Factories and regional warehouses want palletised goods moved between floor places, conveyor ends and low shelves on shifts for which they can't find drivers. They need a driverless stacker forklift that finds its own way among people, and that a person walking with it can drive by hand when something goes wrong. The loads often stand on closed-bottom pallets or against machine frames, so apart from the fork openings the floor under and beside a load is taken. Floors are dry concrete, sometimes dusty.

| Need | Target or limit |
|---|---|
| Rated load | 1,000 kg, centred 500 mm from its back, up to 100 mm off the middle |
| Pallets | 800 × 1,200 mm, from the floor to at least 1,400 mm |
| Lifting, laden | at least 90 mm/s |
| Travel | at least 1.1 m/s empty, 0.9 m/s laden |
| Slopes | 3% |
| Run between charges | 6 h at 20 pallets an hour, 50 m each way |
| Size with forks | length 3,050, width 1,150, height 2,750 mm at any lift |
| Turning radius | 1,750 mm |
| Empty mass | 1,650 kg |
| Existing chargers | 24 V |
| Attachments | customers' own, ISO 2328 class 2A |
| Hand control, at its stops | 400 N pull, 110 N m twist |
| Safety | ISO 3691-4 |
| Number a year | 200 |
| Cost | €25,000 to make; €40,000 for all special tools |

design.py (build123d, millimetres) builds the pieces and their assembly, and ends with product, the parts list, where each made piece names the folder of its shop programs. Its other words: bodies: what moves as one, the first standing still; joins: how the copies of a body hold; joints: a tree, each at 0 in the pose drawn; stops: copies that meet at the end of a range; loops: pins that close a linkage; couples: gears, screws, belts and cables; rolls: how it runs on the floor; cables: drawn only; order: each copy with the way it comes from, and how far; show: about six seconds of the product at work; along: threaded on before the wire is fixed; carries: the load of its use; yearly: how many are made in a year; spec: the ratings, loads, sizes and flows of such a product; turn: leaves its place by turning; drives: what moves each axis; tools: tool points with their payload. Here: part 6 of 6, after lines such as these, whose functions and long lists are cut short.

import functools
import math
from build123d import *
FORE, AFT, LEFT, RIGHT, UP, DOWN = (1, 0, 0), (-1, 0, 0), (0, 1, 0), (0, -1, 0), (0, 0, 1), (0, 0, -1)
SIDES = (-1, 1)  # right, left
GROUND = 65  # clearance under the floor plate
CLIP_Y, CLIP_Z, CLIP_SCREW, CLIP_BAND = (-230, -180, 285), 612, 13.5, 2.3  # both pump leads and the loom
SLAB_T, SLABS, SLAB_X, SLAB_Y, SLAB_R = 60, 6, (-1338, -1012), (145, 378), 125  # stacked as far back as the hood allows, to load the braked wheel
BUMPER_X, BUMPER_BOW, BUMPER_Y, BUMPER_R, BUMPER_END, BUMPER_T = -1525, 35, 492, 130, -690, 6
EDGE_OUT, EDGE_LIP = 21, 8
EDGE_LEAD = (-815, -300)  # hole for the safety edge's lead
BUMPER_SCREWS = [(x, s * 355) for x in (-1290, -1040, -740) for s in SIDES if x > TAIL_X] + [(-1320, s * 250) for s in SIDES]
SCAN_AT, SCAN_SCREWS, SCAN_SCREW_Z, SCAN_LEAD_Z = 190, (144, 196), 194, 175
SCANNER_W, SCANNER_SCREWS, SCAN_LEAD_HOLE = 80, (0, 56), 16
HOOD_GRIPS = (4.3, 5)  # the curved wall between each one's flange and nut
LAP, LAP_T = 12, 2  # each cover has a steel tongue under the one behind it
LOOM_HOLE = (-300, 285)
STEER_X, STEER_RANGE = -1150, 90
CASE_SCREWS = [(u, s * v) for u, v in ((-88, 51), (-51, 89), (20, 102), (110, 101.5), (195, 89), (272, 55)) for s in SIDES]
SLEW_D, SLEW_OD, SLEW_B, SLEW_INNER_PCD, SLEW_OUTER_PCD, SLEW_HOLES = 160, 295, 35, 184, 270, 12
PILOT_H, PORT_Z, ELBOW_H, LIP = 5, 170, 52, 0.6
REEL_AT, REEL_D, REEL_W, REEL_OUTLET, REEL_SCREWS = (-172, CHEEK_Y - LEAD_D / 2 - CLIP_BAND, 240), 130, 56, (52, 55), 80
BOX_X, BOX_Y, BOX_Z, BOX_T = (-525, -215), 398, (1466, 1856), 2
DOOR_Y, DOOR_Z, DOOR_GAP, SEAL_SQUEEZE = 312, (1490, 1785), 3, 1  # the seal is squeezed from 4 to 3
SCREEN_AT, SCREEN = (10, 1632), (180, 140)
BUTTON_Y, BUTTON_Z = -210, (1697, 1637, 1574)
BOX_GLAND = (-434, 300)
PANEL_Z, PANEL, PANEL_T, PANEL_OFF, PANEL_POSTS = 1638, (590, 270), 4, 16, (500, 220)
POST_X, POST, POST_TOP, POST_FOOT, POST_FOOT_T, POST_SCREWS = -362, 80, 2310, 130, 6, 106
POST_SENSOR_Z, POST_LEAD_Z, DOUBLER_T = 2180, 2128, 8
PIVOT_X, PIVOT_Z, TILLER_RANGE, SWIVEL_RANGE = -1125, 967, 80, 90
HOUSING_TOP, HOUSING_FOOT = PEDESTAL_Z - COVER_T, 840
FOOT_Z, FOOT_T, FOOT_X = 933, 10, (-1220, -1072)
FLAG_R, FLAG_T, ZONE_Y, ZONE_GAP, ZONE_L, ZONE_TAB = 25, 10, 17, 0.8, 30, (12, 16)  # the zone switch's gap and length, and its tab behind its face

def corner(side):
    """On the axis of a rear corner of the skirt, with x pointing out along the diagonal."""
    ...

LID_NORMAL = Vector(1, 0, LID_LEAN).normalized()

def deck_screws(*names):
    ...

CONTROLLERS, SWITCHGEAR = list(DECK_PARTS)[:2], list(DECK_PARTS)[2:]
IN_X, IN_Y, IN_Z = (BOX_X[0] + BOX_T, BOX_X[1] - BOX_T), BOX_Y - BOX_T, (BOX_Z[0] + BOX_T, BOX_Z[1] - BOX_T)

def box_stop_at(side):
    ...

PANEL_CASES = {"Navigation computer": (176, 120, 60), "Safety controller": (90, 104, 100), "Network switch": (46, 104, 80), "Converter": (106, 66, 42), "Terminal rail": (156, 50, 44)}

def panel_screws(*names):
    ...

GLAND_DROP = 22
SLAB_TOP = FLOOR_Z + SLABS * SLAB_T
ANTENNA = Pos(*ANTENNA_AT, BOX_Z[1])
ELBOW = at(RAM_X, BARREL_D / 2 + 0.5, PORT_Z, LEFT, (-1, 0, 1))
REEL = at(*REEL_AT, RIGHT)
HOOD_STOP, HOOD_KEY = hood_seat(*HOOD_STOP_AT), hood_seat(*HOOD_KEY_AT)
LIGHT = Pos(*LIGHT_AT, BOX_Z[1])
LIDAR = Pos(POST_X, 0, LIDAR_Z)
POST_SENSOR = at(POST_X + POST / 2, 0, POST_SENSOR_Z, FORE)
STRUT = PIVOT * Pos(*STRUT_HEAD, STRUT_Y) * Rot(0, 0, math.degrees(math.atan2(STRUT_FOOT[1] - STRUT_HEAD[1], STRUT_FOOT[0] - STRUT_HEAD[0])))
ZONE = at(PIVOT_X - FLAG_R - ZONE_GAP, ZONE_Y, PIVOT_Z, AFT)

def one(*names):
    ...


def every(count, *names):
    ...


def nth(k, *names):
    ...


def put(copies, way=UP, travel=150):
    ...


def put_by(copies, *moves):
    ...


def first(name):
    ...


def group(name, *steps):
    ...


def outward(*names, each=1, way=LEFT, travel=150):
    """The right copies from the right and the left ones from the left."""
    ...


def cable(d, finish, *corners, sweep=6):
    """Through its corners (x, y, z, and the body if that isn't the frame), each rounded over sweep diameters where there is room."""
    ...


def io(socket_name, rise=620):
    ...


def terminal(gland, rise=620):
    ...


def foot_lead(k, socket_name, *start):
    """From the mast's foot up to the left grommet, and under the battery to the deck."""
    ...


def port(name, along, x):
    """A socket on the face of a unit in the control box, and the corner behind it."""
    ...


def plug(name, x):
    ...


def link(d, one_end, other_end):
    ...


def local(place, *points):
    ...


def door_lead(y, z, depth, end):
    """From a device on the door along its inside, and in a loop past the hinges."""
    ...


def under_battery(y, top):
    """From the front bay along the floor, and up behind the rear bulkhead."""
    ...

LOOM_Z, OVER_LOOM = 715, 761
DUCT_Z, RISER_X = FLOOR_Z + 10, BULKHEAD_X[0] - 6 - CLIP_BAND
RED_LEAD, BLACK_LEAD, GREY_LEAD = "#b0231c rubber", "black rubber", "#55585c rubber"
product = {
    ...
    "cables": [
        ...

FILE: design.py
        foot_lead(0, "pressure", *local(ELBOW, (0, 0, ELBOW_H + 56), (0, 0, ELBOW_H + 90)), (-118, 205, 174), (-118, 335, 180), (-135, 352, 270), (-172, 352, 350), (-200, 350, 490)),
        foot_lead(1, "pallet", *local(REEL, (0, 0, -REEL_W / 2)), (REEL_AT[0], 345, REEL_AT[2]), (-190, 385, 290), (-222, 415, 400), (-218, 405, 520)),
        *[cable(5, BLACK_LEAD, *local(corner(s), (SCAN_AT - SCANNER_W / 2, 0, SCAN_LEAD_Z), (76, 0, SCAN_LEAD_Z), (71, 0, SLAB_TOP + 30), (40, 0, 560)), (-1255, s * 14 - 90, 600), *io(f"{side} scanner", 600)) for side, s in zip(("right", "left"), SIDES)],
        cable(5, BLACK_LEAD, (EDGE_LEAD[0], EDGE_LIP - BUMPER_Y, GROUND - 14), (*EDGE_LEAD, GROUND - 14), (*EDGE_LEAD, 620), *io("edge"), sweep=3.2),
        *[cable(6, BLACK_LEAD, *local(seat, (0, 0, -grip - 44), (0, 0, -grip - 70)), (x, -195, 770), (-1090, -195, 740), *terminal(gland, 660))
          for seat, grip, x, gland in zip((HOOD_STOP, HOOD_KEY), HOOD_GRIPS, (-1135, -1215), ("hood stop", "key"))],  # both unplug at the switch when the hood comes off
        cable(6, BLACK_LEAD, (PIVOT_X + 14, 6, PIVOT_Z + 135, "tiller"), (PIVOT_X + 10, 6, PIVOT_Z + 80, "tiller"), (STEER_X, 2, PIVOT_Z + 20, "tiller"), (STEER_X, 0, PIVOT_Z - 20, "tiller base"), (STEER_X, 0, 765), (-1060, -80, 740), *io("tiller head", 680)),
        cable(3, BLACK_LEAD, *[(*spot, "tiller base") for spot in (*local(ZONE, (0, 0, ZONE_L), (0, 0, ZONE_L + 14), (ZONE_Y - 4, 16, ZONE_L + 14)), (STEER_X, 4, PIVOT_Z + 12), (STEER_X, 4, FOOT_Z))],
              (STEER_X, 4, 765), (-1060, -74, 746), *io("zone switch", 690)),
        cable(4, BLACK_LEAD, (STEER_X + 37, 0, HOUSING_FOOT - 7), (-1060, 0, HOUSING_FOOT - 7), (-1020, -100, 760), *io("tiller angle", 690)),
        cable(22, BLACK_LEAD, (BOX_GLAND[0] + 30, BOX_GLAND[1], BOX_Z[0] - GLAND_DROP), (-310, 308, 1432), (-160, 296, 1455), (-150, 300, 1290), (-204, 281, 990), (*LOOM_HOLE, 900), (*LOOM_HOLE, LOOM_Z)),  # the loom's conduit
        cable(12, BLACK_LEAD, (*LOOM_HOLE, LOOM_Z), (*LOOM_HOLE, DUCT_Z), *under_battery(CLIP_Y[2], LOOM_Z)[1:], (-880, 200, LOOM_Z), *terminal("loom", LOOM_Z), sweep=3.4),
        cable(12, BLACK_LEAD, (*BOX_GLAND, BOX_Z[0]), (*BOX_GLAND, PANEL_Z - 80), *port("Terminal rail", (-60, 0), -350)[::-1]),
        link(5, port("Terminal rail", (60, 0), -330), port("Converter", (-35, 0), -330)), link(5, port("Converter", (0, 0), -360), port("Navigation computer", (60, -35), -360)),
        link(5, port("Converter", (15, 0), -375), port("Safety controller", (25, -35), -375)), link(5, port("Converter", (30, 0), -350), port("Network switch", (0, -35), -350)),
        link(5, port("Converter", (-20, 0), -310), plug("supply", -310)), link(6, port("Terminal rail", (30, 0), -385), port("Safety controller", (-25, -35), -385)),
        link(5, port("Terminal rail", (0, 0), -340), port("Navigation computer", (0, -35), -340)), link(6, port("Navigation computer", (60, 35), -380), port("Network switch", (0, 0), -380)),
        link(5, port("Converter", (-35, -20), -320), port("Terminal rail", (60, -15), -320)),
        link(5, plug("enable", -365), port("Safety controller", (0, -35), -365)), link(5, plug("bus", -320), port("Navigation computer", (30, -35), -320)),
        cable(3, BLACK_LEAD, *local(ANTENNA, (0, 0, 0), (0, 0, -50)), (-335, -100, BOX_Z[1] - 50), *port("Network switch", (14, 44), -345)[::-1]),  # coaxial, 50 ohm
        cable(5, BLACK_LEAD, *local(LIGHT, (0, 0, 30), (0, 0, -150)), *plug("light", -370)[::-1]),
        *[link(5, local(box_stop_at(s), (0, 0, -BOX_T - 44), (0, 0, -110)), port("Safety controller", (-s * 25, 0), -400)) for s in SIDES],
        door_lead(*SCREEN_AT, 36, port("Network switch", (0, 18), -410)), *[door_lead(BUTTON_Y, z, 46, plug("switches", -400)) for z in BUTTON_Z],
        door_lead(SCREEN_AT[0], SCREEN_AT[1] - 30, 36, port("Converter", (15, -20), -410)),
        *[door_lead(BUTTON_Y, z, 46, port("Safety controller", (s * 25, 30), -400)) for s, z in zip(SIDES, BUTTON_Z[::2])],
        *[cable(6, colour, *local(LIDAR, (90, s * 14, 20), (142 + s * 6, 20 + s * 10, 12)), (-222 + s * 6, 58 + s * 5, 2170), (-285, s * 4, POST_LEAD_Z), (POST_X, s * 4, POST_LEAD_Z), (POST_X, s * 4, 1790), *end[::-1], sweep=16)
          for s, colour, end in zip(SIDES, ("#d5d7d8 rubber", "#1f6b45 rubber"), (port("Network switch", (0, 35), POST_X), port("Terminal rail", (60, 15), POST_X)))],
        cable(4, BLACK_LEAD, *local(POST_SENSOR, (17, 0, 14), (34, -5, 20), (20, -58, 30), (0, -58, 10), (0, -58, -30)), (POST_X + 10, 0, 1790), *port("Terminal rail", (45, 15), POST_X + 10)[::-1]),
    ],
    # Each weldment is welded whole and coated before anything is fitted to it, and the cables are laid before the covers go on; the order lists neither
    "order": [
        first("Floor plate-1"), put(every(2, "Bulkhead")), put(one("Front wall")), put(one("Right wall"), RIGHT), put(one("Left wall"), LEFT), put(one("Skirt"), AFT), put(every(2, "Battery bearer"), UP, 800), put(every(2, "Hood tab")),
        put(every(2, "Deck ledge"), UP, 500), put(one("Front deck")), put(every(2, "Cover bracket"), AFT, 60), put(every(2, "Wheel arm"), FORE), put(one("Cross member")),
        *outward("Mudguard"), put(one("Right rail"), RIGHT), put(one("Left rail"), LEFT), *outward("Rail cap"), *outward("Scanner guard", way=(-1, 1, 0)), put(every(2, "Scanner roof")),
        *outward("Stub axle"), *outward("Axle washer", way=RIGHT, travel=50), *outward("Axle bolt", way=RIGHT, travel=50),
        *[put(nth(k + 1, "Skirt grommet"), tuple(corner(s).x_axis.direction), 30) for k, s in enumerate(SIDES)], put(one("Floor grommet"), DOWN, 30), put(every(2, "Peg grommet"), AFT, 30), put(every(3, "Cable clip"), AFT, 50), put(every(3, "Clip screw"), AFT, 50),
        *[step for k, way, back in ((1, RIGHT, LEFT), (2, LEFT, RIGHT)) for step in [
            group(f"load wheel {k}", first(f"Load wheel hub-{k}"), put(nth(k, "Load tyre"), way), put(nth(2 * k - 1, "Wheel bearing inner", "Wheel bearing outer"), back),
                  put(nth(2 * k, "Wheel bearing inner", "Wheel bearing outer"), way), put(nth(k, "Hub circlip"), way)),
            put([f"@load wheel {k}"], way), put(nth(k, "Axle circlip"), way),
            group(f"scanner {k}", first(f"Scanner bracket-{k}"), put(nth(k, "Scanner"), DOWN), put([f"Scanner screw-{2 * k - j}" for j in (0, 1)])),
            put([f"@scanner {k}"], DOWN, 80)]],
        *[put([f"Guard screw-{4 * k + 2 * j + i + 1}" for i in (0, 1)], tuple(corner(s).y_axis.direction * t), 30) for k, s in enumerate(SIDES) for j, t in enumerate(SIDES)],
        put(one("Charging socket"), RIGHT, 100), put(every(2, "Socket screw"), LEFT, 40), put(one("Loom grommet")), put(every(3, "Wall grommet"), FORE, 30),
        *[put_by([f"Counterweight slab-{SLABS * j + k + 1}"], (0, -s * 45, 0), (0, 0, 900)) for j, s in enumerate(SIDES) for k in range(SLABS)],
        put(every(4, "Tie rod"), UP, 900), put(every(4, "Tie rod washer"), UP, 50), put(every(4, "Tie rod nut"), UP, 50),
        put(one("Bumper plate"), AFT, 900), put(every(len(BUMPER_SCREWS), "Bumper bolt"), DOWN, 25), put(one("Safety edge"), AFT, 900), put(every(2, "Edge end"), FORE, 30),

        group("output shaft", first("Output shaft-1"), put(one("Output key")), put(one("Output gear"), RIGHT), put(one("Taper cone"), LEFT), put(nth(2, "Taper cone"), RIGHT)),
        group("countershaft", first("Countershaft-1"), put(one("Counter key")), put(one("Counter gear"), LEFT), put(one("Counter bearing inner", "Counter bearing outer"), LEFT),
              put(nth(2, "Counter bearing inner", "Counter bearing outer"), RIGHT)),
        group("gear set", {"put": ["@output shaft"]}, put(["@countershaft"])),
        group("case cover", first("Gear case cover-1"), put(one("Taper shim"), LEFT), put(nth(2, "Taper cup"), LEFT), put(every(3, "Plug ring"), RIGHT), put(every(2, "Oil plug") + one("Vent plug"), RIGHT)),
        group("ring gear", first("Ring gear-1"), put(one("Steering lug"), DOWN), put(every(2, "Lug bolt"), DOWN)),
        group("drive wheel", first("Drive wheel hub-1"), put(one("Drive tyre"), LEFT)),
        group("traction motor", {"put": one("Traction motor", "Traction rotor")}, put(one("Motor key", "Brake key")), put(one("Motor pinion"), RIGHT), put(one("Pinion circlip"), RIGHT),
              put(one("Brake body", "Brake disc"), LEFT), put(every(3, "Brake screw"), LEFT), put(one("Encoder reader", "Encoder ring"), LEFT), put(every(2, "Encoder screw"), LEFT)),
        group("drive unit", first("Gear case-1"), put(one("Taper cup"), RIGHT), put(every(2, "Case dowel"), RIGHT), put(every(2, "Pad dowel")), put(["@gear set"], RIGHT, 250),
              put(["@case cover"], RIGHT), put(every(len(CASE_SCREWS), "Case screw"), RIGHT), put(one("Output seal"), LEFT),
              put(one("Wheel key")), put(["@drive wheel"], LEFT), put(one("Wheel washer"), LEFT), put(one("Wheel bolt"), LEFT), put(["@traction motor"], LEFT), put(every(4, "Motor screw"), LEFT, 280),
              put(["@ring gear"]), put(every(4, "Hanger screw")), put(one("Slewing outer ring", "Slewing inner ring")), put(every(SLEW_HOLES, "Ring screw")), put(one("Slewing spacer"))),
        group("steering motor", {"put": one("Steering motor", "Steering shaft")}, put(one("Steering key"), FORE), put(one("Steering pinion"), DOWN), put(one("Pinion washer"), DOWN), put(one("Pinion screw"), DOWN)),
        group("arm back", first("Tiller arm back-1"), put(nth(2, "Strut lug"), FORE)),
        group("tiller arm", first("Tiller arm-1"), put(one("Tiller hub"), LEFT), put(one("Zone flag"), AFT), put(["@arm back"], AFT), *outward("Tiller bush"),
              put(one("Gas spring tube", "Gas spring rod"), STRUT.x_axis.direction, 250), put(nth(2, "Strut screw"), RIGHT),
              put(one("Tiller head", "Belly button", "Horn button", "Tiller display") + every(2, "Thumb throttle", "Tiller buttons")), put(every(4, "Tiller head screw"), FORE)),
        group("tiller", first("Tiller foot-1"), put(one("Swivel shaft"), DOWN), put(one("Strut lug")), put(one("Zone tab")), put(one("Tiller nose")), *outward("Tiller cheek"), put(one("Upright stop", "Low stop"), LEFT),
              put(one("Zone switch"), AFT, 60), put(nth(2, "Zone switch nut"), AFT, 60), put_by(one("Zone switch nut"), (20, 0, 0), (0, 0, 100)), put(["@tiller arm"]), put(one("Tiller pin"), LEFT), *outward("Pin shim"), *outward("Pin circlip"), put(one("Strut screw"), RIGHT)),
        group("head plate", first("Head plate-1"), put(every(2, "Swivel stop"), DOWN)),
        group("tiller seat", first("Swivel housing-1"), put(nth(2, "Swivel bearing inner", "Swivel bearing outer")), put(one("Swivel bearing inner", "Swivel bearing outer"), DOWN), put(["@head plate"], DOWN),
              put(every(4, "Housing screw"), DOWN), put(one("Hood insert")), put(one("Hood clamp")), put(nth(4, "Hood screw")), put(["@tiller"]),
              *[put([copy], DOWN) for copy in ("Swivel circlip-1", "Angle ring-1", "Angle reader-1")], put(every(2, "Reader screw"), DOWN), put(one("Swivel lever"), DOWN), put(nth(2, "Swivel circlip"), DOWN)),
        group("deck", first("Drive deck-1"), put(every(2, "Tiller leg")), put(every(2, "Steering stop"), DOWN), put(["@drive unit"], DOWN), put(every(SLEW_HOLES, "Slewing screw")), put(["@steering motor"]), put(every(4, "Steering motor screw"), UP, 280),
              put(one("Controller plate")), put(one(*CONTROLLERS)), put(every(len(deck_screws(*CONTROLLERS)), "Controller screw")), put(one(*SWITCHGEAR)), put(every(len(deck_screws(*SWITCHGEAR)), "Switchgear screw")),
              put(["@tiller seat"]), put(every(4, "Head plate screw"))),
        put(["@deck"], UP, 950), put(every(6, "Deck screw"), UP, 400),
        put(one("Pump block", "Pump motor", "Oil tank"), UP, 900), put(every(4, "Pump screw"), UP, 850), put(one("Battery"), UP, 900),
        put(every(2, "Battery lock nut"), FORE, 40), put(every(2, "Battery screw"), FORE, 40), group("lead entry", first("Entry frame-1"), put(one("Entry grommet"), AFT, 30)), put(["@lead entry"], AFT, 30), put(every(4, "Entry screw"), AFT, 40),

        group("mast", first("Lower tie-1"), put(one("Right upright", "Left upright"), FORE), put(every(2, "Carriage stop"), DOWN), put(one("Cylinder seat"), FORE), *outward("Mast bracket"), put(one("Mast back plate"), AFT), put(one("Top tie")),
              put(every(6, "Box rib"), AFT), put(every(2, "Rib lug"), AFT)),
        put(one("Cable reel")), put(every(2, "Reel screw"), FORE), put(["@mast"], FORE, 400), put_by(every(2, "Mast shim"), (0, 0, -100)), put(every(4, "Mast foot bolt"), FORE), put(every(4, "Mast head bolt"), FORE), put(one("Wire drum", "Height encoder"), RIGHT), put(every(2, "Drum screw"), RIGHT),
        group("ram", first("Piston rod-1"), put(one("Piston"), DOWN), put(one("Guide ring"), DOWN), put(one("Piston seal"), DOWN)),
        group("gland", first("Cylinder gland-1"), put(one("Rod bush")), put(one("Rod wiper")), put(one("Breather"), AFT)),
        group("collar", first("Collar sleeve-1"), put(one("Anchor collar"))),
        group("cylinder", first("Cylinder barrel-1"), put(one("Cylinder base"), DOWN), put(one("Stay liner"), UP, 300), put(["@collar"], UP, 150), put(["@ram"], UP, 900), put(["@gland"], UP, 200), put(one("Hose elbow"), LEFT),
              put(one("Pressure sensor"), LEFT), put(one("Barrel set screw"), LEFT)),
        put(one("Cylinder stay")), put(every(2, "Stay screw")), put_by(["@cylinder"], (0, 0, 20), (200, 0, 0)), put(one("Stay cap"), FORE), put(every(2, "Stay cap screw"), FORE),
        put(one("Fork scanner bracket"), FORE), put(every(2, "Bracket screw") + one("Bracket grommet"), FORE), put(nth(3, "Scanner"), FORE), put(nth(5, "Scanner screw") + nth(6, "Scanner screw")),
        group("pallet sensor", first("Sensor mount-1"), put(one("Pallet sensor"), LEFT), put(every(2, "Pallet sensor screw"), LEFT)),
        group("carriage", first("Lower bar-1"), put(every(2, "Carriage post")), put(one("Upper bar")), put(every(2, "Carriage cheek"), AFT), put(one("Anchor plate"), AFT),
              *outward("Roller stud", each=2), *outward("Roller", each=2), *outward("Roller cap", each=2), put(["@pallet sensor"], DOWN), put(one("Mount screw"), FORE),
              put(every(2, "Lead clip"), RIGHT, 60), put(every(2, "Lead clip screw"), RIGHT, 60), *outward("Fork", "Upper hook", "Lower hook", travel=200), put(every(2, "Fork latch"))),
        put(["@carriage"], UP, 2000), *outward("Top stop", way=RIGHT),
        put(every(4, "Anchor top nut"), UP, 100), put(every(2, "Chain adjuster", "Chain anchor")), *[put(every(4, name), DOWN, 100) for name in ("Anchor washer", "Anchor nut", "Anchor lock nut")],
        put_by(every(2, "Anchor split pin"), (-70, 0, 0), (0, 0, 300)), put(every(4, "Anchor split pin")[2:], AFT, 40),
        *[group(f"chain wheel {k}", first(f"Chain wheel-{k}"), put(nth(k, "Chain bearing inner", "Chain bearing outer"), way), put(nth(k, "Chain wheel circlip"), way)) for k, way in ((1, RIGHT), (2, LEFT))],
        group("crosshead", first("Crosshead-1"), put(["@chain wheel 1"], RIGHT), put(["@chain wheel 2"], LEFT), *outward("Crosshead circlip")),
        put(["@crosshead"]), put(one("Chain guard")), put(one("Crosshead screw")),
        group("backrest", first("Backrest hoop-1"), put(one("Backrest rail"), FORE), put(every(4, "Backrest bar"), FORE), put(every(2, "Backrest leg"), FORE)),
        put(["@backrest"], UP, 400), *outward("Backrest bolt", each=2), put(one("Wire bracket"), RIGHT), put(every(2, "Wire bracket screw"), RIGHT),

        group("roof", first("Box roof-1"), put(one("Roof doubler"), DOWN), put(every(2, "Door stop"), FORE)),
        group("box", first("Box front-1"), put(every(4, "Panel standoff"), FORE), put(["@roof"]), put(one("Right box side"), RIGHT), put(one("Left box side"), LEFT)),
        put(["@box"], AFT), put(every(12, "Box washer"), AFT, 400), put(every(12, "Box screw"), AFT, 400),
        put(one("Loom gland"), DOWN, 40), put_by(one("Loom gland nut"), (0, 0, 80), (0, -60, 0), (-200, 0, 0)), put(one("Stack light foot", "Green lamp", "Amber lamp", "Red lamp")), put_by(one("Stack light nut"), (0, 0, -120), (-250, 0, 0)),
        put(one("Antenna")), put_by(one("Antenna nut"), (0, 0, -120), (-250, 0, 0)),
        *[step for k, s in enumerate(SIDES) for step in [put(nth(k + 1, "Box stop button"), tuple(box_stop_at(s).z_axis.direction), 40),
          put_by(nth(k + 1, "Box stop contacts"), box_stop_at(s).z_axis.direction * -30, (0, -s * 120, 0), (-200, 0, 0))]],
        group("panel", first("Panel plate-1"), put(one(*PANEL_CASES), AFT), put(every(len(panel_screws(*PANEL_CASES)), "Unit screw"), AFT), put(every(4, "Board standoff"), AFT), put(one("Relay board"), AFT), put(every(4, "Board screw"), AFT)),
        put(["@panel"], AFT, 400), put(every(4, "Panel screw"), AFT, 400), put(one("Door seal"), FORE, 20),
        group("door", first("Box door-1"), put(one("Screen", "Screen glass"), AFT), put(one("Screen clamp"), FORE), put(one("Halt button", "Start button", "Mode switch", "Door latch"), AFT),
              put(one("Halt contacts", "Start contacts", "Mode contacts", "Door latch nut"), FORE), put(one("Door latch cam"), FORE), put(every(2, "Frame leaf", "Door leaf"), AFT), put(every(4, "Door leaf screw"), AFT),
              put(every(4, "Door leaf nut"), FORE)),
        {**put_by(["@door"], (0, 30, 0), (-150, 0, 0)), "turn": {"at": [IN_X[0], -DOOR_Y, 0], "axis": list(UP), "angle": 8}}, put(every(4, "Frame leaf screw"), AFT), put(every(4, "Frame leaf nut"), FORE, 30),
        group("lidar", first("Lidar plate-1"), put(one("Lidar base", "Lidar neck", "Lidar window", "Lidar cap")), put(every(4, "Lidar screw"), DOWN), put(every(3, "Levelling screw")),
              *[put(every(9, "Levelling nut")[k:k + 3], DOWN) for k in (0, 3)]),
        group("post", first("Lidar post-1"), put(one("Post foot"), DOWN), put(every(4, "Post gusset"), UP, 460), put(one("Post cap")), put(["@lidar"]), put(every(9, "Levelling nut")[6:], DOWN),
              put(one("Post grommet", "Overhang sensor"), FORE), put(every(2, "Overhang sensor screw"), FORE), put(every(3, "Post plug"), AFT)),
        put(["@post"]), put(every(4, "Post screw")), put(one("Roof grommet"), DOWN, 40),

        group("hood", first("Hood-1"), put(every(2, "Hood peg"), FORE, 400),
              *[put(one(name), seat.z_axis.direction * way, 60) for seat, *names in ((HOOD_STOP, "Hood stop button", "Hood stop contacts"), (HOOD_KEY, "Key switch", "Key contacts")) for name, way in zip(names, (1, -1))]),
        put(["@hood"], AFT, 550), put(every(3, "Hood screw"), UP, 120),
        group("top cover", first("Top cover-1"), put(one("Cover handle")), put(one("Cover handle nut", "Cover tongue"), DOWN)), put_by(["@top cover"], (LAP + 2, 0, 0), (0, 0, 100)), put(every(2, "Cover screw")),
        group("battery lid", first("Battery lid-1"), put(nth(2, "Cover handle")), put(nth(2, "Cover handle nut") + one("Lid stiffener"), DOWN)),
        put_by(["@battery lid"], (LAP + 2, 0, 0), (0, 0, 150)), put(every(2, "Lid screw"), tuple(LID_NORMAL), 40),
    ],
    "show": [
        {"move": {"traction": 200}, "seconds": 1.2},
        {"move": {"lift": 1400}, "seconds": 2},
        {"move": {"lift": 200, "traction": 0}, "seconds": 1.6},
        {"move": {"steering": 60, "tiller swivel": 60, "tiller": 45}, "seconds": 1},
        {"move": {"steering": 0, "tiller swivel": 0, "tiller": 0, "lift": 0}, "seconds": 1},
    ],
    "spec": {"grams": 1434000, "size": [2465, 1026, 2439], "volts": 24,
             "loads": [{"joint": "tiller", "newtons": 400}, {"joint": "tiller swivel", "newton_metres": 110}, {"in": "Cylinder barrel-1", "bar": 160}]},
}
